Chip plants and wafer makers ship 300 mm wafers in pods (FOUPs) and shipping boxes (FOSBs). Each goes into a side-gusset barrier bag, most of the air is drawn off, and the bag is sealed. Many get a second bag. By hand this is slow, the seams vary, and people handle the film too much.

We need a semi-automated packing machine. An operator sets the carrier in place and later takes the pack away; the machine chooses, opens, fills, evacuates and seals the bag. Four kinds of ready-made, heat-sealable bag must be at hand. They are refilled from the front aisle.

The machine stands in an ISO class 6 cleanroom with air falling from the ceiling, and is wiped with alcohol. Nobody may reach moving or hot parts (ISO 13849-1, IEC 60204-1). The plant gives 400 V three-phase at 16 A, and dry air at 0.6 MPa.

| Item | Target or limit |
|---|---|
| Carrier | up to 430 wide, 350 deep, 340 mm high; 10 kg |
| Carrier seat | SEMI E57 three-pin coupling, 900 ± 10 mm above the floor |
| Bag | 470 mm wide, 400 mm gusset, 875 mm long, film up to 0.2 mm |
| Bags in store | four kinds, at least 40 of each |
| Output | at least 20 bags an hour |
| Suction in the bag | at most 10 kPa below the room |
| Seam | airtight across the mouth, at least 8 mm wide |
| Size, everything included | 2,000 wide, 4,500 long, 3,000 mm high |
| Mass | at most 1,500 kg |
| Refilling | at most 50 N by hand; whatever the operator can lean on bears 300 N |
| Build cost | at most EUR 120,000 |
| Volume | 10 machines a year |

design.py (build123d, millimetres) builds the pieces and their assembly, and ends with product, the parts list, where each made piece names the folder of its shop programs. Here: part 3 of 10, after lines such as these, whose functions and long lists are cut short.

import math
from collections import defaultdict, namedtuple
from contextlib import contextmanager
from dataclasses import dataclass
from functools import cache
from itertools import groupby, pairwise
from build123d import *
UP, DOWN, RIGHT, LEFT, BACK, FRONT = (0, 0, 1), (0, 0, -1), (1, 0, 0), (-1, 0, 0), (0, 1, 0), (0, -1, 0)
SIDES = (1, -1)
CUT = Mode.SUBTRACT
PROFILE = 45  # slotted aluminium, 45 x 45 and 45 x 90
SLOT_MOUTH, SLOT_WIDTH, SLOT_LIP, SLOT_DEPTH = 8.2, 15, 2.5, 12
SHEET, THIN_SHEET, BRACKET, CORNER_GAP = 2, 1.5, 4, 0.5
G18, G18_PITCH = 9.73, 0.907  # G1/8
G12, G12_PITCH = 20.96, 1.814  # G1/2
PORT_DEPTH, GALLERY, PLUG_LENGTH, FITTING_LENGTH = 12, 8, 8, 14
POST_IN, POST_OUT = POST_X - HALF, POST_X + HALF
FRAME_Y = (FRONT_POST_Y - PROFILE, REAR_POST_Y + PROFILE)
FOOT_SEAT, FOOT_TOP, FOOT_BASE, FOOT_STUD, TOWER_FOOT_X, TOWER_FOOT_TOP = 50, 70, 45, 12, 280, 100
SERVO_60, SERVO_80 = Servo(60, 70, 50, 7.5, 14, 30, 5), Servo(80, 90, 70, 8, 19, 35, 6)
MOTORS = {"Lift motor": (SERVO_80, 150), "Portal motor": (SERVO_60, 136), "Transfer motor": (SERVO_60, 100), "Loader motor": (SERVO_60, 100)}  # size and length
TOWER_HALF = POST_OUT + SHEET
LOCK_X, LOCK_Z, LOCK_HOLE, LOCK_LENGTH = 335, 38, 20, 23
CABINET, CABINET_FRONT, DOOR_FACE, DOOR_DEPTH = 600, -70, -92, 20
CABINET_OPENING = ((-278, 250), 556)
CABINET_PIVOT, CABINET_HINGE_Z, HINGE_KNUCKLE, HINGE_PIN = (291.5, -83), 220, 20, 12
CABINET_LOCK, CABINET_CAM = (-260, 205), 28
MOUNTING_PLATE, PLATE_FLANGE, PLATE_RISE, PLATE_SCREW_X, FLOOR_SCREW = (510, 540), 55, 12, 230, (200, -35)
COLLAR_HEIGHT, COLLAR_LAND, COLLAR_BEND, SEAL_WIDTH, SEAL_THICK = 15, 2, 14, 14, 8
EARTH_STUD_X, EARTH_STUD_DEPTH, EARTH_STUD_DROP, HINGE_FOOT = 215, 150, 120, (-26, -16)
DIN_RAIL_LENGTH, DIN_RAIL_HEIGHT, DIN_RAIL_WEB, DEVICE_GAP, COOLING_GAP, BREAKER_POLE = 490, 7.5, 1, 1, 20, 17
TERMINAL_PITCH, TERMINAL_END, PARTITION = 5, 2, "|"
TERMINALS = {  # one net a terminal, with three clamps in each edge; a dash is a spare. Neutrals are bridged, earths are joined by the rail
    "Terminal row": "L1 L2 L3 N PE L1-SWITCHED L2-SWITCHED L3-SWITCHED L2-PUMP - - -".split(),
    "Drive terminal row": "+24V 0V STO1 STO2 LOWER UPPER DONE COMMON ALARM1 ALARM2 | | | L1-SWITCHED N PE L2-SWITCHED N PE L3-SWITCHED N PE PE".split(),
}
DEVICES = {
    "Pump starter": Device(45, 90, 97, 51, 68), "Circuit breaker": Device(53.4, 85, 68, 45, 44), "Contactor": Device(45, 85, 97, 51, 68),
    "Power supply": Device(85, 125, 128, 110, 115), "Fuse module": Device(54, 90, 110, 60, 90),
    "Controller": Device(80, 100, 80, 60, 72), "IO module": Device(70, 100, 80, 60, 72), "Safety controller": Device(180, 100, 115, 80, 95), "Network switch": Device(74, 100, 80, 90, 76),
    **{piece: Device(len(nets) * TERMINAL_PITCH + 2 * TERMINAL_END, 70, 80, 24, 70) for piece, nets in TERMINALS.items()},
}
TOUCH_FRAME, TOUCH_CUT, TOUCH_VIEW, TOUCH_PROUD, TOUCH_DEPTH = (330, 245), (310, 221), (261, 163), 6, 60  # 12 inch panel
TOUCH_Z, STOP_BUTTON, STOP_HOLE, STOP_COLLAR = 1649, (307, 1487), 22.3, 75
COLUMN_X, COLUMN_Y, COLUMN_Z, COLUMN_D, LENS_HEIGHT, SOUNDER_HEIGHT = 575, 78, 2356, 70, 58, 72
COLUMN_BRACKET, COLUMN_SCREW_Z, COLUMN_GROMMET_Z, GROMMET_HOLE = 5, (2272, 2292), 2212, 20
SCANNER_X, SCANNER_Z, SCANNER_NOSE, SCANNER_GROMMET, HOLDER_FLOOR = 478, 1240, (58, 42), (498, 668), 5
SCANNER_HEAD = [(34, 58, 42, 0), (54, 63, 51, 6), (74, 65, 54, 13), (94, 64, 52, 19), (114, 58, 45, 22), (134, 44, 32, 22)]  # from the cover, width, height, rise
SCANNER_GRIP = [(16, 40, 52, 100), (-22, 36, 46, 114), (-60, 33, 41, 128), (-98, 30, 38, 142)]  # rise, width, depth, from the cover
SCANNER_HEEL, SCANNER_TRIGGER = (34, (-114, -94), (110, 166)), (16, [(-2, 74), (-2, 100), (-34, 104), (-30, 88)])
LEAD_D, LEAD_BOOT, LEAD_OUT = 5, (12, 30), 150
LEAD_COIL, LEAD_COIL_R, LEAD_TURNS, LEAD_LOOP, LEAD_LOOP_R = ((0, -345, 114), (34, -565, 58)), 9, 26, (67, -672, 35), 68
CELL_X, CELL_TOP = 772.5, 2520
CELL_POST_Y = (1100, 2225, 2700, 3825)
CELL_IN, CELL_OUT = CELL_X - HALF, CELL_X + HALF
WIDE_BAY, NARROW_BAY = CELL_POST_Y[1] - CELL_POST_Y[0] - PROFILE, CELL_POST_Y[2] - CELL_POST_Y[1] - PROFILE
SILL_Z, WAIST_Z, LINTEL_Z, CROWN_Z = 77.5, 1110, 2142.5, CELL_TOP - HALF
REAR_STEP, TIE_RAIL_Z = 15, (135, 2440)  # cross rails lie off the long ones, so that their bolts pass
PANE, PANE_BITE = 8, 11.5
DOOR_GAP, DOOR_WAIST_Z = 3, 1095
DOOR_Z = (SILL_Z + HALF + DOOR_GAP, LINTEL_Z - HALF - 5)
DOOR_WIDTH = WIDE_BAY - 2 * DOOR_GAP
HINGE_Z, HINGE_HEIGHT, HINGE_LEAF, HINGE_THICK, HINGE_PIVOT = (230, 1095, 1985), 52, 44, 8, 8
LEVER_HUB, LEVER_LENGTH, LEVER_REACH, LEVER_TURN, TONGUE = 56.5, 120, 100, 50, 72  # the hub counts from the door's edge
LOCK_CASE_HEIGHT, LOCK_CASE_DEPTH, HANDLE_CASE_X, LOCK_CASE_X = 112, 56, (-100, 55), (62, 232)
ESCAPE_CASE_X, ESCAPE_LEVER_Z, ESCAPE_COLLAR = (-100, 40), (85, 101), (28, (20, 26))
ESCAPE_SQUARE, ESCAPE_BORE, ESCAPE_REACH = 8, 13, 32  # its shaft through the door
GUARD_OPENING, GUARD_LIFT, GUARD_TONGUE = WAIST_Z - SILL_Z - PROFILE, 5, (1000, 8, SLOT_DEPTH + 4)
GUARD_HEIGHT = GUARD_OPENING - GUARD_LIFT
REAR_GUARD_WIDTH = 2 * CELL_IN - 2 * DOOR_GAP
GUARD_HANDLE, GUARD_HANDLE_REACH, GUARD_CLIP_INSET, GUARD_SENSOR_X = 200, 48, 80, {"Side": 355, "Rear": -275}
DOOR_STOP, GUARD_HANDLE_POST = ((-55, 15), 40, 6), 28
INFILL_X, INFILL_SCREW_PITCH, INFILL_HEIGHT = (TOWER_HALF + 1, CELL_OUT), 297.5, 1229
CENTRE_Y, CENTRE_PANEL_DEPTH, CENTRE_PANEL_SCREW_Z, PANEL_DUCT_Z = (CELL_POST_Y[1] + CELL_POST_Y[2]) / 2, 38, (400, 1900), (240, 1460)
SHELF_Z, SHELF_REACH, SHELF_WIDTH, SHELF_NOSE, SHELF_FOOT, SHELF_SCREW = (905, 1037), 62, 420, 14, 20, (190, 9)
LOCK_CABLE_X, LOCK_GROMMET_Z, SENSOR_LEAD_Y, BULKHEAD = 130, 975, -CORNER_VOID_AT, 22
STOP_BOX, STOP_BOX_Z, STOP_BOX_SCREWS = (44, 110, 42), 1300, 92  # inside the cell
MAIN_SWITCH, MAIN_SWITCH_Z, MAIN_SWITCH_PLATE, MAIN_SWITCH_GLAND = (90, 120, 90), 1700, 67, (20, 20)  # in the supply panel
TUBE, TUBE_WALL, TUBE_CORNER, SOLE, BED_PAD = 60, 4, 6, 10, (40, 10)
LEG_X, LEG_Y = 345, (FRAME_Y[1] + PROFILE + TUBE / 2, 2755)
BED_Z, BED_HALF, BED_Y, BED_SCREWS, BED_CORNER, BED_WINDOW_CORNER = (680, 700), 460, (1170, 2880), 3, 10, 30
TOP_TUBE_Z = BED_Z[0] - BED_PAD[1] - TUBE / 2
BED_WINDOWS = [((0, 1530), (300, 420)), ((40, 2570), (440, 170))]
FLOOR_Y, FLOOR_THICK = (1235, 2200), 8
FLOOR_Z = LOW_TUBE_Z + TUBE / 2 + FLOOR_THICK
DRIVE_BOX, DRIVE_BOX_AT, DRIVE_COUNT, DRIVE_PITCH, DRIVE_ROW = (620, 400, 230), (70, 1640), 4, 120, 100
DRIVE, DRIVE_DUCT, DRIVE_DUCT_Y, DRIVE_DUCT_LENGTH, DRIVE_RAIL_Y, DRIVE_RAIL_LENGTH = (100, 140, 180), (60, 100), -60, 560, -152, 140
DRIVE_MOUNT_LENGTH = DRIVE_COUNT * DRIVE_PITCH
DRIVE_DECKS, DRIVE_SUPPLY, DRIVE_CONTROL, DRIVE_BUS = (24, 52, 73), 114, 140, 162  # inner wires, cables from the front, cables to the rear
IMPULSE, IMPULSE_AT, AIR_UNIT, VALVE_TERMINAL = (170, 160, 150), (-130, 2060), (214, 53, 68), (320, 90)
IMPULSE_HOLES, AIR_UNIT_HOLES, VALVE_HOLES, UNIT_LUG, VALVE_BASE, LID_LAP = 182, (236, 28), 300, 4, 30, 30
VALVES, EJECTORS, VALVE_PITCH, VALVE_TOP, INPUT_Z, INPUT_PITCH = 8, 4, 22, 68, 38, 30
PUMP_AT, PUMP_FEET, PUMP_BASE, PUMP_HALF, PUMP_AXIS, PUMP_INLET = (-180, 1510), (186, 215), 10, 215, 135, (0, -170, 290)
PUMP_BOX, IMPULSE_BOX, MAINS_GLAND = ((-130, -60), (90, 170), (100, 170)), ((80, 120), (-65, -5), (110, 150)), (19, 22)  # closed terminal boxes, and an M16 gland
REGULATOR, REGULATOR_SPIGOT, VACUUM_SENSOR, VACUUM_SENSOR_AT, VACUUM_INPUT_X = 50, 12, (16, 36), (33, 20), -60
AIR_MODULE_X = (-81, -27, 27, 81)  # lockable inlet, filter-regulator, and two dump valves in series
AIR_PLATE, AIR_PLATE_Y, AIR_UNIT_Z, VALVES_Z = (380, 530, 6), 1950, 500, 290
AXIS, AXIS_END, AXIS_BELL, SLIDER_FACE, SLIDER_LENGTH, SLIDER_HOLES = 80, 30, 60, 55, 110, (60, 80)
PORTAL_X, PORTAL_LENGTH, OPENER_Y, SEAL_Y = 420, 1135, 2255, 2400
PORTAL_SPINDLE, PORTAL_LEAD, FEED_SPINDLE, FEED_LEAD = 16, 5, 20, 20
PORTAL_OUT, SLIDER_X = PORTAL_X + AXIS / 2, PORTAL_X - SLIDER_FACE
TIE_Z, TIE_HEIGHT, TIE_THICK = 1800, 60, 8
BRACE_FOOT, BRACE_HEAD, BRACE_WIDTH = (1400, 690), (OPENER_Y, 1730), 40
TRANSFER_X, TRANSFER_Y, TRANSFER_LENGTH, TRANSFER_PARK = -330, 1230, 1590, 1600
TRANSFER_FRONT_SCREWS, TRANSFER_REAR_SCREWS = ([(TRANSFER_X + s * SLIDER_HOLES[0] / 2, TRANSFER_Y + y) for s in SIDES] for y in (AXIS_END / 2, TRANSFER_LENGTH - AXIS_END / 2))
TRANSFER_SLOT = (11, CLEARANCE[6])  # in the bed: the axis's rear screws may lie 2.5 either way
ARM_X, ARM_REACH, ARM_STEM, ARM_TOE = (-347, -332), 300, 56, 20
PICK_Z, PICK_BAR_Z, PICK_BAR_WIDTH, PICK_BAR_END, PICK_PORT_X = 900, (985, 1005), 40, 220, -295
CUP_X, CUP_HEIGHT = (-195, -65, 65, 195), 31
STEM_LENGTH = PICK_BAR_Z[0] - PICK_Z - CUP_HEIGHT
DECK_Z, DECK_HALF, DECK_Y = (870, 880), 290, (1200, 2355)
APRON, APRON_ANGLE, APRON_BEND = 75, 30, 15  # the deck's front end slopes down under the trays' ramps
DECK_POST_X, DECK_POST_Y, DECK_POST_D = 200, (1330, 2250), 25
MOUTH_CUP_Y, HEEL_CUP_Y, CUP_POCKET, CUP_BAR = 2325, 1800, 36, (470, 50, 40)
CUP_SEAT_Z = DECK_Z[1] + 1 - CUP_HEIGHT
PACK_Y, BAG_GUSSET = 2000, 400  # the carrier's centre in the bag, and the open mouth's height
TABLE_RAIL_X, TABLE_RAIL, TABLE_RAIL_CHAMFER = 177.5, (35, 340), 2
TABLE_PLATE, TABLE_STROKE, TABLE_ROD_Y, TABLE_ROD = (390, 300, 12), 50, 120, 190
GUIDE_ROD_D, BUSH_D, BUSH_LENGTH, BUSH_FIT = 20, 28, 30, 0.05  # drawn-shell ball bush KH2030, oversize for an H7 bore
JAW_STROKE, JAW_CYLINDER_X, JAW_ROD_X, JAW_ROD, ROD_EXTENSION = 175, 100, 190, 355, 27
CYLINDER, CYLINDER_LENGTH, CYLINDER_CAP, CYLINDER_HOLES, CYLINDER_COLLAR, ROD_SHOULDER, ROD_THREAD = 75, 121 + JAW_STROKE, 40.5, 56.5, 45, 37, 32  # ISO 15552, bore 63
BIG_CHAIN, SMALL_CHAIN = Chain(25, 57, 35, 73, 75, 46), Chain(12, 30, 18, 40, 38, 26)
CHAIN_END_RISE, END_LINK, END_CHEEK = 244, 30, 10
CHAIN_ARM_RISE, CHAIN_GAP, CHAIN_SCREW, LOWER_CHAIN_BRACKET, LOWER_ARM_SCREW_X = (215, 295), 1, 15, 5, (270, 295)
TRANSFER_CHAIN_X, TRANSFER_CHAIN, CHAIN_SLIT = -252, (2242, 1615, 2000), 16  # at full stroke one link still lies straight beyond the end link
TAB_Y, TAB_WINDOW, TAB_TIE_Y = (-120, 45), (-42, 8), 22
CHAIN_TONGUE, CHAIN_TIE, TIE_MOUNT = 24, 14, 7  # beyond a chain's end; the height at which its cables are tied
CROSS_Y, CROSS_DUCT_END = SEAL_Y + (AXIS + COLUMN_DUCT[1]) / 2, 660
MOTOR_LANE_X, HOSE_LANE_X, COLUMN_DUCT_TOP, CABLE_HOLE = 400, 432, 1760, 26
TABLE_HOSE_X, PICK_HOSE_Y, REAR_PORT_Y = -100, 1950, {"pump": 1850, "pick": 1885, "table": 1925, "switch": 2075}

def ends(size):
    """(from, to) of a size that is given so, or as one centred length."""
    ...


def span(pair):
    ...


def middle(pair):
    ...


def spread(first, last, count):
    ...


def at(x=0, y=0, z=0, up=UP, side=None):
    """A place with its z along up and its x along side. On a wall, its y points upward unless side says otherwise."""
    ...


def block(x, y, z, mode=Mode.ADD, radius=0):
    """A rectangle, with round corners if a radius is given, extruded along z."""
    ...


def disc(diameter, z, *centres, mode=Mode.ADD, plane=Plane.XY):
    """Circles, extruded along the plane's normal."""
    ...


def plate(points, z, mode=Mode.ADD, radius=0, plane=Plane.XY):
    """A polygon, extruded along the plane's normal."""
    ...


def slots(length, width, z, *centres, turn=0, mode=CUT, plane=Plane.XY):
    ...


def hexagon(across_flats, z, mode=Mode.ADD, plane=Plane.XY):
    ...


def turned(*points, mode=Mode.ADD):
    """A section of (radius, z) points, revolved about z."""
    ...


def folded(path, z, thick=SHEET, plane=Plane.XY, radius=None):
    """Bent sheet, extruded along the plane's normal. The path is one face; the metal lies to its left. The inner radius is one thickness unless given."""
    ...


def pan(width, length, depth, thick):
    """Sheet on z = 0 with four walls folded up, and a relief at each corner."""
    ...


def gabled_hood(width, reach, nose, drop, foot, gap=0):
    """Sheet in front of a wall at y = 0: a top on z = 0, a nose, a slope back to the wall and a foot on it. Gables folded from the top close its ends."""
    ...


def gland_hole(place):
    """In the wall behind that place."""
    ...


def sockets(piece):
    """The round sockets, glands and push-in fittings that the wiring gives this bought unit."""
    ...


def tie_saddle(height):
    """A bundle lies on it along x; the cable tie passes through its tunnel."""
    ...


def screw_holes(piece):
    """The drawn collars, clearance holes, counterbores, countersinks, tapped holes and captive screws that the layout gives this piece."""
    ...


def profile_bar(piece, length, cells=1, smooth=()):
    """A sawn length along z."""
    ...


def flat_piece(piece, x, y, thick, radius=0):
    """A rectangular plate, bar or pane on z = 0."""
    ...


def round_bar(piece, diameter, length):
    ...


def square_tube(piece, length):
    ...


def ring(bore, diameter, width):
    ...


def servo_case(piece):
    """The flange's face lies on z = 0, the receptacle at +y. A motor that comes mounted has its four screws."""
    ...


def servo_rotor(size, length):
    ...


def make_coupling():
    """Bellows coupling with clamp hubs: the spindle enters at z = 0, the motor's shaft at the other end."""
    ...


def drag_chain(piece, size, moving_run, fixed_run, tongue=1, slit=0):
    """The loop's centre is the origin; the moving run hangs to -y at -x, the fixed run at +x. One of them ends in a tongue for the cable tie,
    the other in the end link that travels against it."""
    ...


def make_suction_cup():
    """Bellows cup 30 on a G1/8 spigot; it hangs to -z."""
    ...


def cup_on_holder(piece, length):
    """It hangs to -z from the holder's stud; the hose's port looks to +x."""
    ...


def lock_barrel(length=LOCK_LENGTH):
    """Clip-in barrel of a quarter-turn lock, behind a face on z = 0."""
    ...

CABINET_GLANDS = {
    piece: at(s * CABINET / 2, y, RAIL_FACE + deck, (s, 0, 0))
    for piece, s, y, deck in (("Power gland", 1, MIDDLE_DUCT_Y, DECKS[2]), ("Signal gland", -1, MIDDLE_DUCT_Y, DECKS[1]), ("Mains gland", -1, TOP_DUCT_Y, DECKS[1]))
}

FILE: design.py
def make_cabinet():
    """Its corners are TIG welded."""
    with BuildPart() as cabinet:
        pan(CABINET, CABINET, FRAME_Y[0] - CABINET_FRONT, THIN_SHEET)
        for place in CABINET_GLANDS.values():
            gland_hole(place)
        screw_holes("Cabinet")
    return cabinet.part


def make_cabinet_rim():
    with BuildPart() as rim:
        block(CABINET - 2 * THIN_SHEET, CABINET - 2 * THIN_SHEET, (0, THIN_SHEET))
        block(*CABINET_OPENING, (0, THIN_SHEET), CUT, COLLAR_BEND - COLLAR_LAND)
        screw_holes("Cabinet rim")
    return rim.part


def make_cabinet_door():
    with BuildPart() as door:
        pan(CABINET - 4, CABINET - 4, DOOR_DEPTH, THIN_SHEET)
        disc(LOCK_HOLE, (0, THIN_SHEET), *[(-CABINET_LOCK[0], s * CABINET_LOCK[1]) for s in SIDES], mode=CUT)
    return door.part


def round_opening(width, height):
    """A band on the line of the cabinet's seal."""
    (left, right), tall = CABINET_OPENING
    for edge, mode in ((width / 2, Mode.ADD), (-width / 2, CUT)):
        beyond = COLLAR_LAND + edge
        block((left - beyond, right + beyond), tall + 2 * beyond, (0, height), mode, COLLAR_BEND + edge)


def make_cabinet_collar():
    """Flat bar bent round the opening; its edge presses 2.5 into the door's seal."""
    with BuildPart() as collar:
        round_opening(SHEET, COLLAR_HEIGHT)
        block(CORNER_GAP, (-CABINET / 2, 0), (0, COLLAR_HEIGHT), CUT)  # butt weld
    return collar.part


def make_cabinet_seal():
    with BuildPart() as seal:
        round_opening(SEAL_WIDTH, SEAL_THICK)
    return seal.part


def make_earth_stud():
    with BuildPart() as stud:
        disc(14, (0, 1.5))
        disc(6, (1.5, 16))
        hexagon(10, (3.5, 8.5))
    return stud.part


def make_cabinet_hinge_arm():
    """The pin stands along z; the foot is screwed to the cabinet's rim at +y."""
    rim = CABINET_FRONT - CABINET_PIVOT[1]
    with BuildPart() as arm:
        plate([(0, -3), (0, 3), (HINGE_FOOT[1], 3), (HINGE_FOOT[1], rim), (HINGE_FOOT[0], rim), (HINGE_FOOT[0], -3)], HINGE_KNUCKLE)
        disc(8, HINGE_KNUCKLE)
        disc(4, (0, HINGE_KNUCKLE / 2 + HINGE_PIN))
        screw_holes("Cabinet hinge arm")
    return arm.part


def make_cabinet_hinge_eye():
    face = DOOR_FACE + THIN_SHEET - CABINET_PIVOT[1]
    with BuildPart() as eye:
        block((-4, 3), (face, 0), HINGE_KNUCKLE)
        disc(8, HINGE_KNUCKLE)
        disc(4.1, HINGE_KNUCKLE, mode=CUT)
    return eye.part


def make_cabinet_lock():
    with BuildPart() as lock:
        block(30, 34, (0, 4), radius=3)
        lock_barrel()
        disc(14.1, (-LOCK_LENGTH, 4), mode=CUT)
        disc(18.2, (1, 4), mode=CUT)
    return lock.part


def make_cabinet_lock_insert():
    """With its cam, which turns behind the cabinet's rim."""
    rim = DOOR_FACE - CABINET_FRONT - THIN_SHEET
    with BuildPart() as insert:
        disc(14, (rim, 2.5))
        disc(6, (2.5, 6))
        block(3, 13, (2.5, 6))  # double bit
        slots(CABINET_CAM + 9, 18, (rim - 5, rim), ((9 - CABINET_CAM) / 2, 0), mode=Mode.ADD)
        for s in SIDES:  # ramps, which draw the door onto its seal
            plate([(s * 2, rim), (s * 9, rim), (s * 9, rim - 4)], (-CABINET_CAM, -9), CUT, plane=Plane.YZ)
    return insert.part


def make_mounting_plate():
    edge = MOUNTING_PLATE[1] / 2
    deck = edge - PLATE_FLANGE
    with BuildPart() as part:
        folded([(-edge, 0), (-deck, 0), (-deck, PLATE_RISE), (deck, PLATE_RISE), (deck, 0), (edge, 0)], MOUNTING_PLATE[0], plane=Plane.YZ)
        screw_holes("Mounting plate")
    return part.part


def din_rail(piece, length):
    """EN 60715, 35 x 7.5, along x."""
    half = [(13.5, 0), (13.5, 6.5), (17.5, 6.5), (17.5, 7.5), (12.5, 7.5), (12.5, DIN_RAIL_WEB)]
    with BuildPart() as rail:
        plate(half + [(-y, z) for y, z in half[::-1]], length, plane=Plane.YZ)
        screw_holes(piece)
    return rail.part


def make_din_rail():
    return din_rail("DIN rail", DIN_RAIL_LENGTH)


def make_terminal_rail():
    return din_rail("Terminal rail", DRIVE_RAIL_LENGTH)


def rail_device(piece):
    """Clips onto the 35 mm rail, whose face lies on z = 0."""
    width, height, depth, nose, shoulder = DEVICES[piece]
    with BuildPart() as device:
        block(width, height, (-4, shoulder))
        block(width, nose, (shoulder, depth))
        block(width, 35.1, (-1.05, 0), CUT)
        block(width, 34, (-4, 0), CUT)
    return device.part


def make_pump_starter():
    return rail_device("Pump starter")


def make_circuit_breaker():
    return rail_device("Circuit breaker")


def make_contactor():
    return rail_device("Contactor")


def make_power_supply():
    return rail_device("Power supply")


def make_controller():
    return rail_device("Controller")


def make_io_module():
    return rail_device("IO module")


def make_safety_controller():
    return rail_device("Safety controller")


def make_fuse_module():
    return rail_device("Fuse module")


def make_network_switch():
    return rail_device("Network switch")


def terminal_x(piece, k):
    return (k - (len(TERMINALS[piece]) - 1) / 2) * TERMINAL_PITCH


def terminal_row(piece):
    """Partition plates part the mains from 24 V; a plug-in bridge joins the neutrals."""
    size, blocks = DEVICES[piece], rail_device(piece)
    plates, neutrals = ([terminal_x(piece, k) for k, net in enumerate(TERMINALS[piece]) if net == wanted] for wanted in (PARTITION, "N"))
    with BuildPart() as row:
        add(blocks)
        with Locations((0, 0, size.depth)), GridLocations(TERMINAL_PITCH, 0, len(TERMINALS[piece]) + 1, 1):
            Box(0.5, size.nose, 2, mode=CUT)
        for x in plates:
            block((x - 1, x + 1), size.height + 12, (0, size.depth + 10))
        if len(neutrals) > 1:
            block((neutrals[0] - 2, neutrals[-1] + 2), 4, (size.depth, size.depth + 4))
    return row.part


def make_terminal_row():
    return terminal_row("Terminal row")


def make_drive_terminal_row():
    return terminal_row("Drive terminal row")


# ---------------------------------------------------------------- Operator's parts


def make_touch_panel():
    with BuildPart() as housing:
        block(*TOUCH_FRAME, (0, TOUCH_PROUD), radius=4)
        block(TOUCH_CUT[0] - 1, TOUCH_CUT[1] - 1, (-TOUCH_DEPTH, 0))
        for x in spread(*ends(TOUCH_CUT[0] - 80), 3):
            block((x - 8, x + 8), TOUCH_CUT[1] + 1.4, (-SHEET - 12, -SHEET))  # spring clips
        block(TOUCH_FRAME[0] - 14, TOUCH_FRAME[1] - 14, (TOUCH_PROUD - 1.5, TOUCH_PROUD), CUT)
    return housing.part


def make_touch_panel_bezel():
    with BuildPart() as bezel:
        block(TOUCH_FRAME[0] - 14, TOUCH_FRAME[1] - 14, (TOUCH_PROUD - 1.5, TOUCH_PROUD))
        block(*TOUCH_VIEW, (0, TOUCH_PROUD), CUT)
    return bezel.part


def make_touch_panel_screen():
    with BuildPart() as screen:
        block(*TOUCH_VIEW, (TOUCH_PROUD - 1.5, TOUCH_PROUD - 0.3))
    return screen.part


def make_stop_collar():
    return ring(STOP_HOLE, STOP_COLLAR, 1)


def make_stop_button():
    with BuildPart() as body:
        turned((0, -13), (11, -13), (11, 0), (14.75, 0), (14.75, 10), (13.5, 11), (9.1, 11), (9.1, 8), (10, 8), (10, 0), (0, 0))
    return body.part


def make_stop_button_head():
    with BuildPart() as head:
        disc(40, (20, 39))
        fillet(head.edges().group_by(Axis.Z)[-1], 8)
        disc(18, (8, 20))
        disc(19.8, (5, 8))
    return head.part


def make_stop_button_contacts():
    with BuildPart() as contacts:
        disc(29, (-13, -SHEET - 1))  # fixing ring
        disc(22, (-13, -SHEET - 1), mode=CUT)
        block(29.5, 29.5, (-19, -13), radius=2)
        block(20, 38, (-47, -19))
    return contacts.part


def make_stop_box():
    """Its lid lies on z = 0."""
    button = make_stop_button()
    with BuildPart() as box:
        block(*STOP_BOX[:2], (-STOP_BOX[2], 0), radius=5)
        add(button)
        sockets("Stop box")
        screw_holes("Stop box")
    return box.part


def make_stop_box_head():
    return make_stop_button_head()


def make_main_switch():
    """Behind a sheet whose outer face is z = 0; its threaded neck passes a 22.3 hole."""
    with BuildPart() as case:
        block(*MAIN_SWITCH[:2], (-SHEET - MAIN_SWITCH[2], -SHEET), radius=6)
        disc(22, (-SHEET, 8))
        disc(8.1, (-30, 8), mode=CUT)
        sockets("Main switch")
    return case.part


def make_main_switch_plate():
    """Screws onto the neck; the padlock passes through the handle and its lug."""
    with BuildPart() as part:
        disc(MAIN_SWITCH_PLATE, (0, 10))
        disc(22, (0, 10), mode=CUT)
        block((16, 30), (7.5, 11.5), (10, 32))
        disc(8, (-11.5, -7.5), (23, 24), mode=CUT, plane=Plane.XZ)
    return part.part


def make_main_switch_handle():
    with BuildPart() as handle:
        disc(8, (-30, 10.1))
        disc(30, (10.1, 16))
        block(14, MAIN_SWITCH_PLATE - 3, (10.1, 38), radius=4)
        disc(8, 14, (-23, 24), mode=CUT, plane=Plane.YZ)
    return handle.part


def make_signal_base():
    """Terminal base, wall bracket and M12 socket; the lowest lens stands on z = 0, the wall is at -x."""
    wall = TOWER_HALF - COLUMN_X
    with BuildPart() as base:
        turned((0, 0), (COLUMN_D / 2, 0), (COLUMN_D / 2 - 1, -30), (COLUMN_D / 2 - 4, -36), (COLUMN_D / 2 - 6, -44), (0, -44))
        block((wall, 0), 44, (-44, -36))
        block((wall, wall + COLUMN_BRACKET), 44, (-98, -36))
        for s in SIDES:
            plate([(wall, -44), (wall + 30, -44), (wall + 8, -98), (wall, -98)], (s * 18, s * 22), plane=Plane.XZ)
        sockets("Signal base")
        screw_holes("Signal base")
    return base.part


def signal_lens():
    r = COLUMN_D / 2
    with BuildPart() as lens:
        turned((0, 0), (r, 0), (r, 8), (r - 1.5, 9), (r - 1.5, LENS_HEIGHT - 3), (r - 3, LENS_HEIGHT), (0, LENS_HEIGHT))
    return lens.part


def make_blue_lens():
    return signal_lens()


def make_green_lens():
    return signal_lens()


def make_amber_lens():
    return signal_lens()


def make_red_lens():
    return signal_lens()


def make_sounder():
    with BuildPart() as sounder:
        disc(COLUMN_D, (0, SOUNDER_HEIGHT))
        fillet(sounder.edges().group_by(Axis.Z)[-1], 5)
    return sounder.part


def make_grommet():
    r = GROMMET_HOLE / 2
    with BuildPart() as grommet:
        turned((2.5, -SHEET - 2), (r + 1, -SHEET - 2), (r + 2, -SHEET), (r, -SHEET), (r, 0), (r + 5, 0), (r + 4, 3), (5, 6), (2.5, 10))
    return grommet.part


def make_scanner_holder():
    with BuildPart() as holder:
        block(SCANNER_NOSE[0] + 8, SCANNER_NOSE[1] + 8, (0, 30), radius=20)
        block(*SCANNER_NOSE, (HOLDER_FLOOR, 30), CUT, 16)
        screw_holes("Scanner holder")
    return holder.part


def make_scanner():
    """Its nose points to -z, into the holder; y is up."""
    with BuildPart() as heel:
        block(*SCANNER_HEEL)
        fillet(heel.edges(), 8)
    with BuildPart() as scanner:
        for out, width, height, rise in SCANNER_HEAD:
            with BuildSketch(Plane.XY.offset(out)):
                with Locations((0, rise)):
                    RectangleRounded(width, height, height / 2 - 5)
        loft()
        fillet(scanner.faces().sort_by(Axis.Z)[-1].edges(), 8)
        block(*SCANNER_NOSE, (HOLDER_FLOOR, SCANNER_HEAD[0][0]), radius=SCANNER_NOSE[1] / 2 - 5)
        for rise, width, depth, out in SCANNER_GRIP:
            with BuildSketch(Plane.XZ.offset(-rise)):
                with Locations((0, out)):
                    RectangleRounded(width, depth, 0.4 * width)
        loft()
        add(heel.part)
        plate(SCANNER_TRIGGER[1], SCANNER_TRIGGER[0], radius=3, plane=Plane.YZ)
    return scanner.part


def rounded_path(points):
    """Lines and arcs; each corner is rounded as far as the middle of its shorter leg."""
    points = [Vector(point) for point in points]
    with BuildLine(mode=Mode.PRIVATE) as path:
        reached = points[0]
        for before, corner, after in zip(points, points[1:], points[2:]):
            cut, way = min((corner - before).length, (after - corner).length) / 2, (corner - before).normalized()
            enter, leave = corner - way * cut, corner + (after - corner).normalized() * cut
            if enter != reached:
                Polyline(reached, enter)
            TangentArc(enter, leave, tangent=way)
            reached = leave
        Polyline(reached, points[-1])
    return path.wire()

def make_scanner_lead():
    """From the boot under the scanner's grip: a straight length, the coil, two turns of spare lead, and the tail into the grommet."""
    heel, tail = Plane((0, SCANNER_HEEL[1][0], LEAD_OUT), z_dir=FRONT), (SCANNER_GROMMET[0] - SCANNER_X, SCANNER_GROMMET[1] - SCANNER_Z)
    top, bottom = map(Vector, LEAD_COIL)
    coil, steps = Plane(top, x_dir=(bottom - top).cross(Vector(UP)), z_dir=bottom - top), 3 * LEAD_TURNS
    path = [heel.origin, (0, -190, LEAD_OUT), (0, -320, 118)]
    path += [(coil.location * Rot(0, 0, 120 * k) * Pos(2 * LEAD_COIL_R, 0, (bottom - top).length * k / steps)).position for k in range(steps + 1)]
    path += [(46, -586, 52)] + [(Pos(*LEAD_LOOP) * Rot(-45 * k, 0, 0) * Pos(-0.8 * k, LEAD_LOOP_R / math.cos(math.pi / 8))).position for k in range(1, 14)]
    path += [(50, -672, 108), (36, -620, 90), (tail[0] + 2, -594, 58), (*tail, 34), (*tail, -8)]
    route = rounded_path(path)
    with BuildPart() as lead:
        with BuildSketch(heel):
            Circle(LEAD_D / 2)
        sweep(path=route)
        with Locations(heel):
            Cone(LEAD_BOOT[0] / 2, LEAD_D / 2 + 1, LEAD_BOOT[1], align=(Align.CENTER, Align.CENTER, Align.MIN))
    return lead.part


# ---------------------------------------------------------------- Guard cell

CORNER_POST, MIDDLE_POST = CELL_TOP - FOOT_SEAT, CELL_TOP - PROFILE - FOOT_SEAT


def make_cell_front_post_right():
    return profile_bar("Cell front post right", CORNER_POST, smooth=SIDES)


def make_cell_front_post_left():
    return profile_bar("Cell front post left", CORNER_POST, smooth=SIDES)


def make_cell_rear_post_right():
    return profile_bar("Cell rear post right", CORNER_POST, smooth=(1,))


def make_cell_rear_post_left():
    return profile_bar("Cell rear post left", CORNER_POST, smooth=(-1,))


def make_cell_second_post_right():
    return profile_bar("Cell second post right", MIDDLE_POST, smooth=SIDES)


def make_cell_third_post_right():
    return profile_bar("Cell third post right", MIDDLE_POST, smooth=SIDES)


def make_cell_middle_post_left():
    return profile_bar("Cell middle post left", MIDDLE_POST, smooth=SIDES)


def make_crown_rail():
    return profile_bar("Crown rail", CELL_POST_Y[3] - CELL_POST_Y[0] - PROFILE, smooth=SIDES)


def make_bay_rail():
    return profile_bar("Bay rail", WIDE_BAY, smooth=SIDES)


def make_guard_bay_rail():
    return profile_bar("Guard bay rail", WIDE_BAY, smooth=SIDES)


def make_short_rail():
    return profile_bar("Short rail", NARROW_BAY, smooth=SIDES)


def make_cell_rear_rail():
    return profile_bar("Cell rear rail", 2 * CELL_IN, smooth=SIDES)


def make_tie_rail():
    return profile_bar("Tie rail", CELL_IN - POST_OUT, smooth=SIDES)


def slot_pane(piece, width, height):
    """Fills an opening of that size and stands in the slots round it."""
    return flat_piece(piece, width + 2 * PANE_BITE, (-height / 2 - SLOT_DEPTH, height / 2 + PANE_BITE), PANE)


def make_wide_top_pane():
    return slot_pane("Wide top pane", WIDE_BAY, CROWN_Z - LINTEL_Z - PROFILE)


def make_narrow_top_pane():
    return slot_pane("Narrow top pane", NARROW_BAY, CROWN_Z - LINTEL_Z - PROFILE)


def make_rear_top_pane():
    return slot_pane("Rear top pane", 2 * CELL_IN, CROWN_Z - LINTEL_Z - PROFILE - 2 * REAR_STEP)


def make_wall_pane():
    return slot_pane("Wall pane", WIDE_BAY, GUARD_OPENING)


def make_infill_panel():
    return flat_piece("Infill panel", (INFILL_X[0] - CELL_X, INFILL_X[1] - CELL_X), INFILL_HEIGHT, SHEET, radius=1)


def centre_panel():
    pan(NARROW_BAY, LINTEL_Z - SILL_Z - PROFILE, CENTRE_PANEL_DEPTH, SHEET)


def make_operator_panel():
    with BuildPart() as panel:
        centre_panel()
        block(TOUCH_CUT[0], (TOUCH_Z - WAIST_Z - TOUCH_CUT[1] / 2, TOUCH_Z - WAIST_Z + TOUCH_CUT[1] / 2), (0, SHEET), CUT)
        disc(GROMMET_HOLE, (0, SHEET), *[(s * LOCK_CABLE_X, LOCK_GROMMET_Z - WAIST_Z) for s in SIDES], mode=CUT)
        screw_holes("Operator panel")
    return panel.part


def make_supply_panel():
    with BuildPart() as panel:
        centre_panel()
        disc(BULKHEAD + 0.5, (0, SHEET), (0, AIR_UNIT_Z - WAIST_Z), mode=CUT)
        disc(STOP_HOLE, (0, SHEET), (0, MAIN_SWITCH_Z - WAIST_Z), mode=CUT)
        screw_holes("Supply panel")
    return panel.part


def make_lock_shelf():
    """Covers the door locks' cables; it slides on over their plugs. The origin is the middle of its upper rear edge."""
    with BuildPart() as shelf:
        gabled_hood(SHELF_WIDTH, SHELF_REACH, SHELF_NOSE, span(SHELF_Z) - SHELF_FOOT, SHELF_FOOT, CORNER_GAP)
        slots(LOCK_CASE_DEPTH + GROMMET_HOLE, GROMMET_HOLE, (-SHEET, 0), *[(s * LOCK_CABLE_X, 0) for s in SIDES], turn=90)
        screw_holes("Lock shelf")
    return shelf.part


def make_hinge_stile():
    return profile_bar("Hinge stile", span(DOOR_Z), smooth=SIDES)


def make_lock_stile():
    return profile_bar("Lock stile", span(DOOR_Z), smooth=SIDES)


def make_door_rail():
    return profile_bar("Door rail", DOOR_WIDTH - 2 * PROFILE, smooth=SIDES)


def make_door_waist_rail():
    return profile_bar("Door waist rail", DOOR_WIDTH - 2 * PROFILE, 2, smooth=SIDES)


def make_lower_door_pane():
    return slot_pane("Lower door pane", DOOR_WIDTH - 2 * PROFILE, DOOR_WAIST_Z - DOOR_Z[0] - 2 * PROFILE)


def make_upper_door_pane():
    return slot_pane("Upper door pane", DOOR_WIDTH - 2 * PROFILE, DOOR_Z[1] - DOOR_WAIST_Z - 2 * PROFILE)


def make_door_stop():
    return flat_piece("Door stop", *DOOR_STOP, radius=4)


def make_post_leaf():
    """The pin runs along y; the leaf lies at -x."""
    with BuildPart() as leaf:
        block((-HINGE_LEAF, 0), HINGE_HEIGHT, (-HINGE_PIVOT, HINGE_THICK - HINGE_PIVOT), radius=4)
        disc(2 * HINGE_PIVOT - 1, HINGE_HEIGHT, plane=Plane.XZ)
        block(2 * HINGE_PIVOT + 8, HINGE_HEIGHT / 2 + 0.2, 2 * HINGE_PIVOT, CUT)
        disc(6, HINGE_HEIGHT, plane=Plane.XZ)
        screw_holes("Post leaf")
    return leaf.part


def make_door_leaf():
    with BuildPart() as leaf:
        block((HINGE_PIVOT + 1, HINGE_LEAF), HINGE_HEIGHT, (-HINGE_PIVOT, HINGE_THICK - HINGE_PIVOT), radius=4)
        block((0, 2 * HINGE_PIVOT), HINGE_HEIGHT / 2, (1 - HINGE_PIVOT, HINGE_THICK - HINGE_PIVOT))
        disc(2 * HINGE_PIVOT - 1, HINGE_HEIGHT / 2, plane=Plane.XZ)
        disc(6.1, HINGE_HEIGHT, mode=CUT, plane=Plane.XZ)
        screw_holes("Door leaf")
    return leaf.part


def handle_case(piece, mirrored):
    """The lever's hub is the origin; the tongue leaves at +x and swings toward +y."""
    with BuildPart() as case:
        block(HANDLE_CASE_X, LOCK_CASE_HEIGHT, (0, LOCK_CASE_DEPTH), radius=8)
        disc(20.2, (14, LOCK_CASE_DEPTH), mode=CUT)
        disc(ESCAPE_BORE, (0, 14), mode=CUT)
        reach, turn = TONGUE + 20, Rot(0, 0, LEVER_TURN)
        plate([(0, -10), (reach, -10), (reach, 50), *[tuple((turn * Pos(x, 10)).position)[:2] for x in (reach, 0)]], (23.9, 32.1), CUT)
        if mirrored:
            mirror(about=Plane.XZ, mode=Mode.REPLACE)
        screw_holes(piece)
    return case.part


def make_front_handle_case():
    return handle_case("Front handle case", False)


def make_rear_handle_case():
    return handle_case("Rear handle case", True)


def make_handle_face():
    with BuildPart() as face:
        block((HANDLE_CASE_X[0] + 4, HANDLE_CASE_X[1] - 4), LOCK_CASE_HEIGHT - 24, (0, 3), radius=4)
        turned((10.1, 0), (20, 0), (17, 14), (10.1, 14))
        disc(20.2, (0, 3), mode=CUT)
    return face.part


def make_door_lever():
    with BuildPart() as lever:
        with BuildLine(Plane.XZ):
            FilletPolyline((0, 14.1), (0, LEVER_REACH), (-LEVER_LENGTH, LEVER_REACH), radius=16)
        with BuildSketch(Plane.XY.offset(14.1)):
            Circle(10)
        sweep()
        block((0, TONGUE), 19.96, (24, 32))
        block(ESCAPE_SQUARE + 0.05, ESCAPE_SQUARE + 0.05, (14, ESCAPE_REACH), CUT)
    return lever.part


def make_guard_lock():
    with BuildPart() as case:
        block(LOCK_CASE_X, LOCK_CASE_HEIGHT, (0, LOCK_CASE_DEPTH), radius=8)
        block((LOCK_CASE_X[0], TONGUE + 2), LOCK_CASE_HEIGHT - 8, (23.7, 32.3), CUT)
        sockets("Guard lock")
        screw_holes("Guard lock")
    return case.part


def lock_button():
    with BuildPart() as button:
        turned((0, 0), (14, 0), (14, 6), (11, 7), (10, 10), (0, 11))
    return button.part


def make_request_button():
    return lock_button()


def make_reset_button():
    return lock_button()


def make_start_button():
    return lock_button()


def make_escape_release():
    """On the door's inner face, behind the handle."""
    collar, (low, high) = ESCAPE_COLLAR
    with BuildPart() as case:
        block(ESCAPE_CASE_X, LOCK_CASE_HEIGHT, (0, PROFILE), radius=6)
        disc(20.2, (0, PROFILE), mode=CUT)
        disc(collar + 0.2, (low - 0.1, high + 0.1), mode=CUT)
        screw_holes("Escape release")
    return case.part


def make_escape_lever():
    """Its square shaft passes through the door into the handle's hub. It trips the lock's pawl and turns the tongue back, locked or not."""
    with BuildPart() as lever:
        block(ESCAPE_SQUARE, ESCAPE_SQUARE, (-PROFILE - ESCAPE_REACH, 1))
        disc(20, (1, ESCAPE_LEVER_Z[0]))
        disc(*ESCAPE_COLLAR)
        slots(LEVER_LENGTH + 24, 24, ESCAPE_LEVER_Z, (-LEVER_LENGTH / 2, 0), mode=Mode.ADD)
    return lever.part


def make_guard_stile():
    return profile_bar("Guard stile", GUARD_HEIGHT, smooth=SIDES)


def make_side_guard_rail():
    return profile_bar("Side guard rail", DOOR_WIDTH - 2 * PROFILE, smooth=SIDES)


def make_rear_guard_rail():
    return profile_bar("Rear guard rail", REAR_GUARD_WIDTH - 2 * PROFILE, smooth=SIDES)


def make_side_guard_pane():
    return slot_pane("Side guard pane", DOOR_WIDTH - 2 * PROFILE, GUARD_HEIGHT - 2 * PROFILE)


def make_rear_guard_pane():
    return slot_pane("Rear guard pane", REAR_GUARD_WIDTH - 2 * PROFILE, GUARD_HEIGHT - 2 * PROFILE)


def make_guard_clip():
    return flat_piece("Guard clip", 36, PROFILE + GUARD_LIFT + 26, BRACKET, radius=5)


def make_guard_tongue():
    return flat_piece("Guard tongue", *GUARD_TONGUE)


def make_guard_handle():
    with BuildPart() as handle:
        disc(20, GUARD_HANDLE, (0, GUARD_HANDLE_REACH), plane=Plane.XZ)
        for y in ends(GUARD_HANDLE):
            block(GUARD_HANDLE_POST, (y - 12, y + 12), (0, GUARD_HANDLE_REACH))
            disc(GUARD_HANDLE_POST, (-y - 12, -y + 12), (0, GUARD_HANDLE_REACH), plane=Plane.XZ)
        outer = handle.edges().group_by(Axis.Y)
        fillet([edge for edge in (*outer[0], *outer[-1]) if edge.center().Z > 1], 5)
        screw_holes("Guard handle")
    return handle.part


# ---------------------------------------------------------------- Station frame and services

LEG_LENGTH = TOP_TUBE_Z - TUBE / 2 - FOOT_SEAT - SOLE
BED_BORES = [
    (CYLINDER_COLLAR + 0.2, [(s * JAW_CYLINDER_X, 0) for s in SIDES]),
    (BUSH_D, [(s * JAW_ROD_X, 0) for s in SIDES] + [(0, PACK_Y - SEAL_Y + s * TABLE_ROD_Y) for s in SIDES]),
    (CABLE_HOLE, [(s * x, CROSS_Y - SEAL_Y) for s in SIDES for x in (MOTOR_LANE_X, HOSE_LANE_X)] + [(TABLE_HOSE_X, PACK_Y - SEAL_Y), (0, REAR_PORT_Y["switch"] - SEAL_Y), (TRANSFER_CHAIN_X, PICK_HOSE_Y - SEAL_Y)]),
]
BED_SLOTS = [(x, y - SEAL_Y) for x, y in TRANSFER_REAR_SCREWS]
DRIVE_BOX_PLACE = at(*DRIVE_BOX_AT, FLOOR_Z + DRIVE_BOX[1] / 2, RIGHT)
DRIVE_BOX_GLANDS = {piece: at(s * DRIVE_BOX[0] / 2, DRIVE_DUCT_Y, SHEET + deck, (s, 0, 0)) for piece, s, deck in (("Feed gland", -1, DRIVE_DECKS[1]), ("Motor gland", 1, DRIVE_DECKS[2]))}


def make_front_leg():
    return square_tube("Front leg", LEG_LENGTH)


def make_rear_leg():
    return square_tube("Rear leg", LEG_LENGTH)


def make_top_tube():
    return square_tube("Top tube", span(LEG_Y) + TUBE)


def make_low_tube():
    return square_tube("Low tube", span(LEG_Y) - TUBE)


def make_cross_tube():
    return square_tube("Cross tube", 2 * LEG_X - TUBE)


def make_leg_sole():
    return flat_piece("Leg sole", TUBE, TUBE, SOLE, radius=TUBE_CORNER)


def make_bed_pad():
    return flat_piece("Bed pad", BED_PAD[0], span(LEG_Y) + TUBE, BED_PAD[1])


def make_bed():
    """The origin lies under the seal line."""
    thick = (0, span(BED_Z))
    with BuildPart() as bed:
        with BuildSketch():
            with Locations((0, middle(BED_Y) - SEAL_Y)):
                RectangleRounded(2 * BED_HALF, span(BED_Y), BED_CORNER)
            for (x, y), size in BED_WINDOWS:
                with Locations((x, y - SEAL_Y)):
                    RectangleRounded(*size, BED_WINDOW_CORNER, mode=CUT)
        extrude(amount=span(BED_Z))
        for diameter, centres in BED_BORES:
            disc(diameter, thick, *centres, mode=CUT)
        slots(*TRANSFER_SLOT, thick, *BED_SLOTS, turn=90)
        screw_holes("Bed")
    return bed.part


def make_service_floor():
    return flat_piece("Service floor", 2 * LEG_X + TUBE - 2, span(FLOOR_Y), FLOOR_THICK, radius=5)


def make_drive_box():
    with BuildPart() as box:
        pan(*DRIVE_BOX, SHEET)
        for s in SIDES:
            slots(80, 6, (s * (DRIVE_BOX[0] / 2 - SHEET), s * DRIVE_BOX[0] / 2), *[(y, 100) for y in spread(-10, 170, 10)], turn=90, plane=Plane.YZ)  # vents
        for place in DRIVE_BOX_GLANDS.values():
            gland_hole(place)
        screw_holes("Drive box")
    return box.part


def make_drive_box_lid():
    x = DRIVE_BOX[0] / 2 + SHEET
    with BuildPart() as lid:
        folded([(-x, LID_LAP), (-x, 0), (x, 0), (x, LID_LAP)], DRIVE_BOX[1], plane=Plane.XZ)
        screw_holes("Drive box lid")
    return lid.part


def make_drive_rail():
    return din_rail("Drive rail", DRIVE_MOUNT_LENGTH)


def make_servo_drive():
    """Its back lies on the wall and clips over the 35 mm rail."""
    with BuildPart() as drive:
        block(*DRIVE[:2], (0, DRIVE[2]), radius=3)
        block(DRIVE[0], 35.1, (DIN_RAIL_HEIGHT - 1.05, DIN_RAIL_HEIGHT), CUT)
        block(DRIVE[0], 34, (0, DIN_RAIL_HEIGHT), CUT)
    return drive.part


def make_impulse_unit():
    with BuildPart() as unit:
        block(IMPULSE[0], IMPULSE_HOLES + 18, (0, UNIT_LUG))
        block(*IMPULSE[:2], (UNIT_LUG, IMPULSE[2]), radius=6)
        block(*IMPULSE_BOX, radius=4)
        sockets("Impulse unit")
        screw_holes("Impulse unit")
    return unit.part


def make_vacuum_pump():
    """Its axis runs along y."""
    *inlet, top = PUMP_INLET
    with BuildPart() as pump:
        block(PUMP_FEET[0] + 30, PUMP_FEET[1] + 30, (0, PUMP_BASE), radius=10)
        block(130, PUMP_FEET[1], (PUMP_BASE, 80))
        disc(240, (130, PUMP_HALF), (0, PUMP_AXIS), plane=Plane.XZ)  # scroll head
        disc(150, (-PUMP_HALF, 130), (0, PUMP_AXIS), plane=Plane.XZ)  # motor
        disc(28, (250, top), tuple(inlet))
        disc(52, (top - 16, top), tuple(inlet))  # KF25 clamp of the G1/2 adapter
        block(*PUMP_BOX, radius=5)
        sockets("Vacuum pump")
        screw_holes("Vacuum pump")
    return pump.part


def make_vacuum_regulator():
    """Stands on the pump's inlet. It holds the bag at 5 kPa under the room, and its relief valve lets air in at 8: 660 and 1060 N on a carrier's side."""
    half = REGULATOR / 2
    with BuildPart() as regulator:
        disc(G12, (-REGULATOR_SPIGOT, 0))
        block(REGULATOR, REGULATOR, (0, REGULATOR), radius=6)
        turned((0, REGULATOR), (22, REGULATOR), (16, REGULATOR + 20), (16, REGULATOR + 48), (0, REGULATOR + 48))  # bonnet and locking knob
        disc(40, (half, half + 22), (0, half), plane=Plane.YZ)  # gauge
        disc(22, (-half - 34, -half), (0, half), plane=Plane.YZ)  # relief valve with filter
        sockets("Vacuum regulator")
    return regulator.part


def make_vacuum_sensor():
    """In the gauge port between the nozzle's valve and its hose. It ends the suction, and with the valve shut it shows a leaking mouth before the weld."""
    with BuildPart() as sensor:
        disc(G18, (-PLUG_LENGTH, 0))
        hexagon(17, (0, 8))
        disc(VACUUM_SENSOR[0], (8, VACUUM_SENSOR[1]))
        sockets("Vacuum sensor")
    return sensor.part


def make_air_plate():
    return flat_piece("Air plate", *AIR_PLATE, radius=5)


def make_air_service_unit():
    """Its modules lie along x; y is up. Either dump valve alone vents the machine, and a switch on each spool reports it."""
    inlet, regulator, *dumps = ((x, 41) for x in AIR_MODULE_X)
    with BuildPart() as unit:
        block(AIR_UNIT_HOLES[0] + 18, 40, (0, UNIT_LUG))
        block(*AIR_UNIT[:2], (UNIT_LUG, AIR_UNIT[2]), radius=5)
        disc(44, (26, 115), regulator, plane=Plane.XZ)  # bowl
        disc(38, (-84, -26), regulator, plane=Plane.XZ)  # knob
        disc(30, (-55, -26), inlet, *dumps, plane=Plane.XZ)
        disc(24, (26, 80), *dumps, plane=Plane.XZ)  # silencers
        disc(40, (AIR_UNIT[2], 88), (regulator[0], 0))  # gauge
        sockets("Air service unit")
        screw_holes("Air service unit")
    return unit.part


def make_valve_terminal():
    """Valves, then ejectors, each of these with a vacuum switch; the inputs of the cylinder switches lie along its lower edge."""
    count, edge = VALVES + EJECTORS, VALVE_TERMINAL[1] / 2
    with BuildPart() as terminal:
        block(*VALVE_TERMINAL, (0, VALVE_BASE), radius=3)
        for k, x in enumerate(spread(*ends((count - 1) * VALVE_PITCH), count)):
            block((x - 9, x + 9), (20 - edge, edge - 3), (VALVE_BASE, VALVE_TOP))
            if k >= VALVES:
                block((x - 8, x + 8), 30, (VALVE_TOP, VALVE_TOP + 12))
        block(VALVE_HOLES, (-edge, 18 - edge), (VALVE_BASE, 2 * INPUT_Z - VALVE_BASE))
        sockets("Valve terminal")
        screw_holes("Valve terminal")
    return terminal.part


# ---------------------------------------------------------------- Ball screw axes: the spindle stands along z, the slider looks to -x


def axis_housing(piece, length):
    with BuildPart() as housing:
        block(AXIS, AXIS, (0, length), radius=4)
        block((-28, 22), 52, (AXIS_END, length - AXIS_END), CUT)
        block((-AXIS / 2, -28), 36, (AXIS_END, length - AXIS_END), CUT)
        block(SERVO_60.square + 2, SERVO_60.square + 2, (length, length + AXIS_BELL), radius=4)  # coupling bell
        disc(SERVO_60.spigot, (length, length + AXIS_BELL), mode=CUT)
        disc(12.1, (10, length), mode=CUT)
        disc(28.1, (length - 24.05, length - 7.95), mode=CUT)  # fixed bearing
        screw_holes(piece)
    return housing.part


def axis_slider(piece, spindle):
    with BuildPart() as slider:
        block((-SLIDER_FACE, -AXIS / 2 - 0.5), AXIS - 2, SLIDER_LENGTH)
        block((-AXIS / 2 - 0.5, -27.95), 35, SLIDER_LENGTH)
        block((-27.95, 21.95), 51.9, SLIDER_LENGTH)
        disc(spindle + 0.4, SLIDER_LENGTH, mode=CUT)
        screw_holes(piece)
    return slider.part


def axis_spindle(diameter, length, motor):
    """With its coupling and the motor's rotor."""
    rotor = servo_rotor(*MOTORS[motor])
    with BuildPart() as spindle:
        disc(12, (11, length + 16))
        disc(diameter, (AXIS_END + 1, length - AXIS_END - 1))
        disc(28, (length - 24, length - 8))
        with Locations((0, 0, length + 1)):
            add(make_coupling())
        with Locations(at(z=length + AXIS_BELL, up=DOWN)):
            add(rotor)
    return spindle.part


def make_transfer_axis():
    return axis_housing("Transfer axis", TRANSFER_LENGTH)


def make_transfer_slider():
    return axis_slider("Transfer slider", FEED_SPINDLE)


def make_transfer_spindle():
    return axis_spindle(FEED_SPINDLE, TRANSFER_LENGTH, "Transfer motor")


def make_portal_axis():
    return axis_housing("Portal axis", PORTAL_LENGTH)


def make_portal_slider():
    return axis_slider("Portal slider", PORTAL_SPINDLE)


def make_portal_spindle():
    return axis_spindle(PORTAL_SPINDLE, PORTAL_LENGTH, "Portal motor")


def make_portal_motor():
    return servo_case("Portal motor")


def make_transfer_motor():
    return servo_case("Transfer motor")


def make_loader_motor():
    return servo_case("Loader motor")


def make_loader_motor_rotor():
    return servo_rotor(*MOTORS["Loader motor"])


def make_portal_tie():
    return flat_piece("Portal tie", 2 * PORTAL_OUT, TIE_HEIGHT, TIE_THICK, radius=3)


def make_column_link():
    return flat_piece("Column link", SEAL_Y - OPENER_Y + AXIS, TIE_HEIGHT, TIE_THICK, radius=3)


def make_portal_brace():
    return flat_piece("Portal brace", math.dist(BRACE_FOOT, BRACE_HEAD) + BRACE_WIDTH, BRACE_WIDTH, TIE_THICK, radius=10)


# ---------------------------------------------------------------- Transfer, deck and table

TRANSFER_TOP = BED_Z[1] + AXIS / 2 + SLIDER_FACE


def make_transfer_arm():
    """It stands on the slider at the origin and reaches to -x."""
    toe, stem, low, top, tip = SLIDER_LENGTH / 2, ARM_STEM / 2, PICK_BAR_Z[0] - TRANSFER_TOP, PICK_BAR_Z[1] - TRANSFER_TOP + 15, -ARM_REACH - PICK_BAR_WIDTH / 2
    with BuildPart() as arm:
        plate([(-toe, 0), (toe, 0), (toe, ARM_TOE), (stem, ARM_TOE), (stem, top), (tip, top), (tip, low), (-stem, low), (-stem, ARM_TOE), (-toe, ARM_TOE)], (0, span(ARM_X)), radius=5.5)
        screw_holes("Transfer arm")
    return arm.part


def make_pick_bar():
    return flat_piece("Pick bar", (ARM_X[1], PICK_BAR_END), PICK_BAR_WIDTH, span(PICK_BAR_Z))


def make_sprung_cup():
    """A bellows cup on a level compensator."""
    length, cup = STEM_LENGTH, make_suction_cup()
    with BuildPart() as stem:
        turned((1.75, 8), (G18 / 2, 8), (G18 / 2, 0), (8, 0), (8, -22), (5, -22), (5, 12 - length), (8, 12 - length), (8, -length), (1.75, -length))
        with Locations((0, 0, -length)):
            add(cup)
    return stem.part


def make_transfer_chain():
    return drag_chain("Transfer chain", SMALL_CHAIN, TRANSFER_CHAIN[0] - TRANSFER_CHAIN[1], TRANSFER_CHAIN[0] - TRANSFER_CHAIN[2], slit=CHAIN_SLIT)


def make_transfer_end_link(piece="Transfer end link"):
    """Hangs under a plate at z = 0; its cheeks hold the chain's last link between them."""
    saddle = tie_saddle(TIE_MOUNT)
    with BuildPart() as link:
        block(SMALL_CHAIN.width + 2 * END_CHEEK, (TAB_Y[1] - END_LINK, TAB_Y[1]), (-CHAIN_GAP - SMALL_CHAIN.height, 0))
        block(SMALL_CHAIN.width + 0.4, TAB_Y, (-CHAIN_GAP - SMALL_CHAIN.height, 0.2 - CHAIN_GAP), CUT)
        with Locations(at(y=TAB_TIE_Y, up=DOWN, side=BACK)):
            add(saddle)
        screw_holes(piece)
    return link.part


def make_transfer_chain_tab():
    with BuildPart() as tab:
        block((5, TRANSFER_CHAIN_X - TRANSFER_X + SMALL_CHAIN.width / 2 + END_CHEEK + 2), TAB_Y, (0, BRACKET), radius=3)
        slots(span(TAB_WINDOW), 10, (0, BRACKET), (TRANSFER_CHAIN_X - TRANSFER_X, middle(TAB_WINDOW)), turn=90)  # the hose comes up through it
        screw_holes("Transfer chain tab")
    return tab.part


def make_deck():
    """The origin lies under the carrier."""
    thick, (front, rear) = (0, span(DECK_Z)), (y - PACK_Y for y in DECK_Y)
    with BuildPart() as deck:
        folded([(rear, thick[1]), (front, thick[1]), (front - APRON, thick[1] - APRON * math.tan(math.radians(APRON_ANGLE)))], 2 * DECK_HALF, thick[1], Plane.YZ, APRON_BEND)
        for x in (-TABLE_RAIL_X, TABLE_RAIL_X):
            block((x - TABLE_RAIL[0] / 2 - 2, x + TABLE_RAIL[0] / 2 + 2), TABLE_RAIL[1] + 4, thick, CUT, 10)
        disc(CUP_POCKET, thick, *[(x, MOUTH_CUP_Y - PACK_Y) for x in CUP_X], mode=CUT)
        disc(CUP_POCKET, thick, *[(s * CUP_X[-1], HEEL_CUP_Y - PACK_Y) for s in SIDES], mode=CUT)
        screw_holes("Deck")
    return deck.part


def make_deck_post():
    return round_bar("Deck post", DECK_POST_D, DECK_Z[0] - BED_Z[1])


def make_cup_bar():
    seat = CUP_BAR[2] + CUP_SEAT_Z - DECK_Z[0]
    with BuildPart() as bar:
        block(CUP_BAR[0], CUP_BAR[1], (0, CUP_BAR[2]))
        disc(CUP_POCKET, (seat, CUP_BAR[2]), *[(x, 0) for x in CUP_X], mode=CUT)
        screw_holes("Cup bar")
    return bar.part


def make_heel_cup():
    """Stands on the bed, and holds the lower film down at the bag's closed end."""
    return cup_on_holder("Heel cup", CUP_SEAT_Z - BED_Z[1])
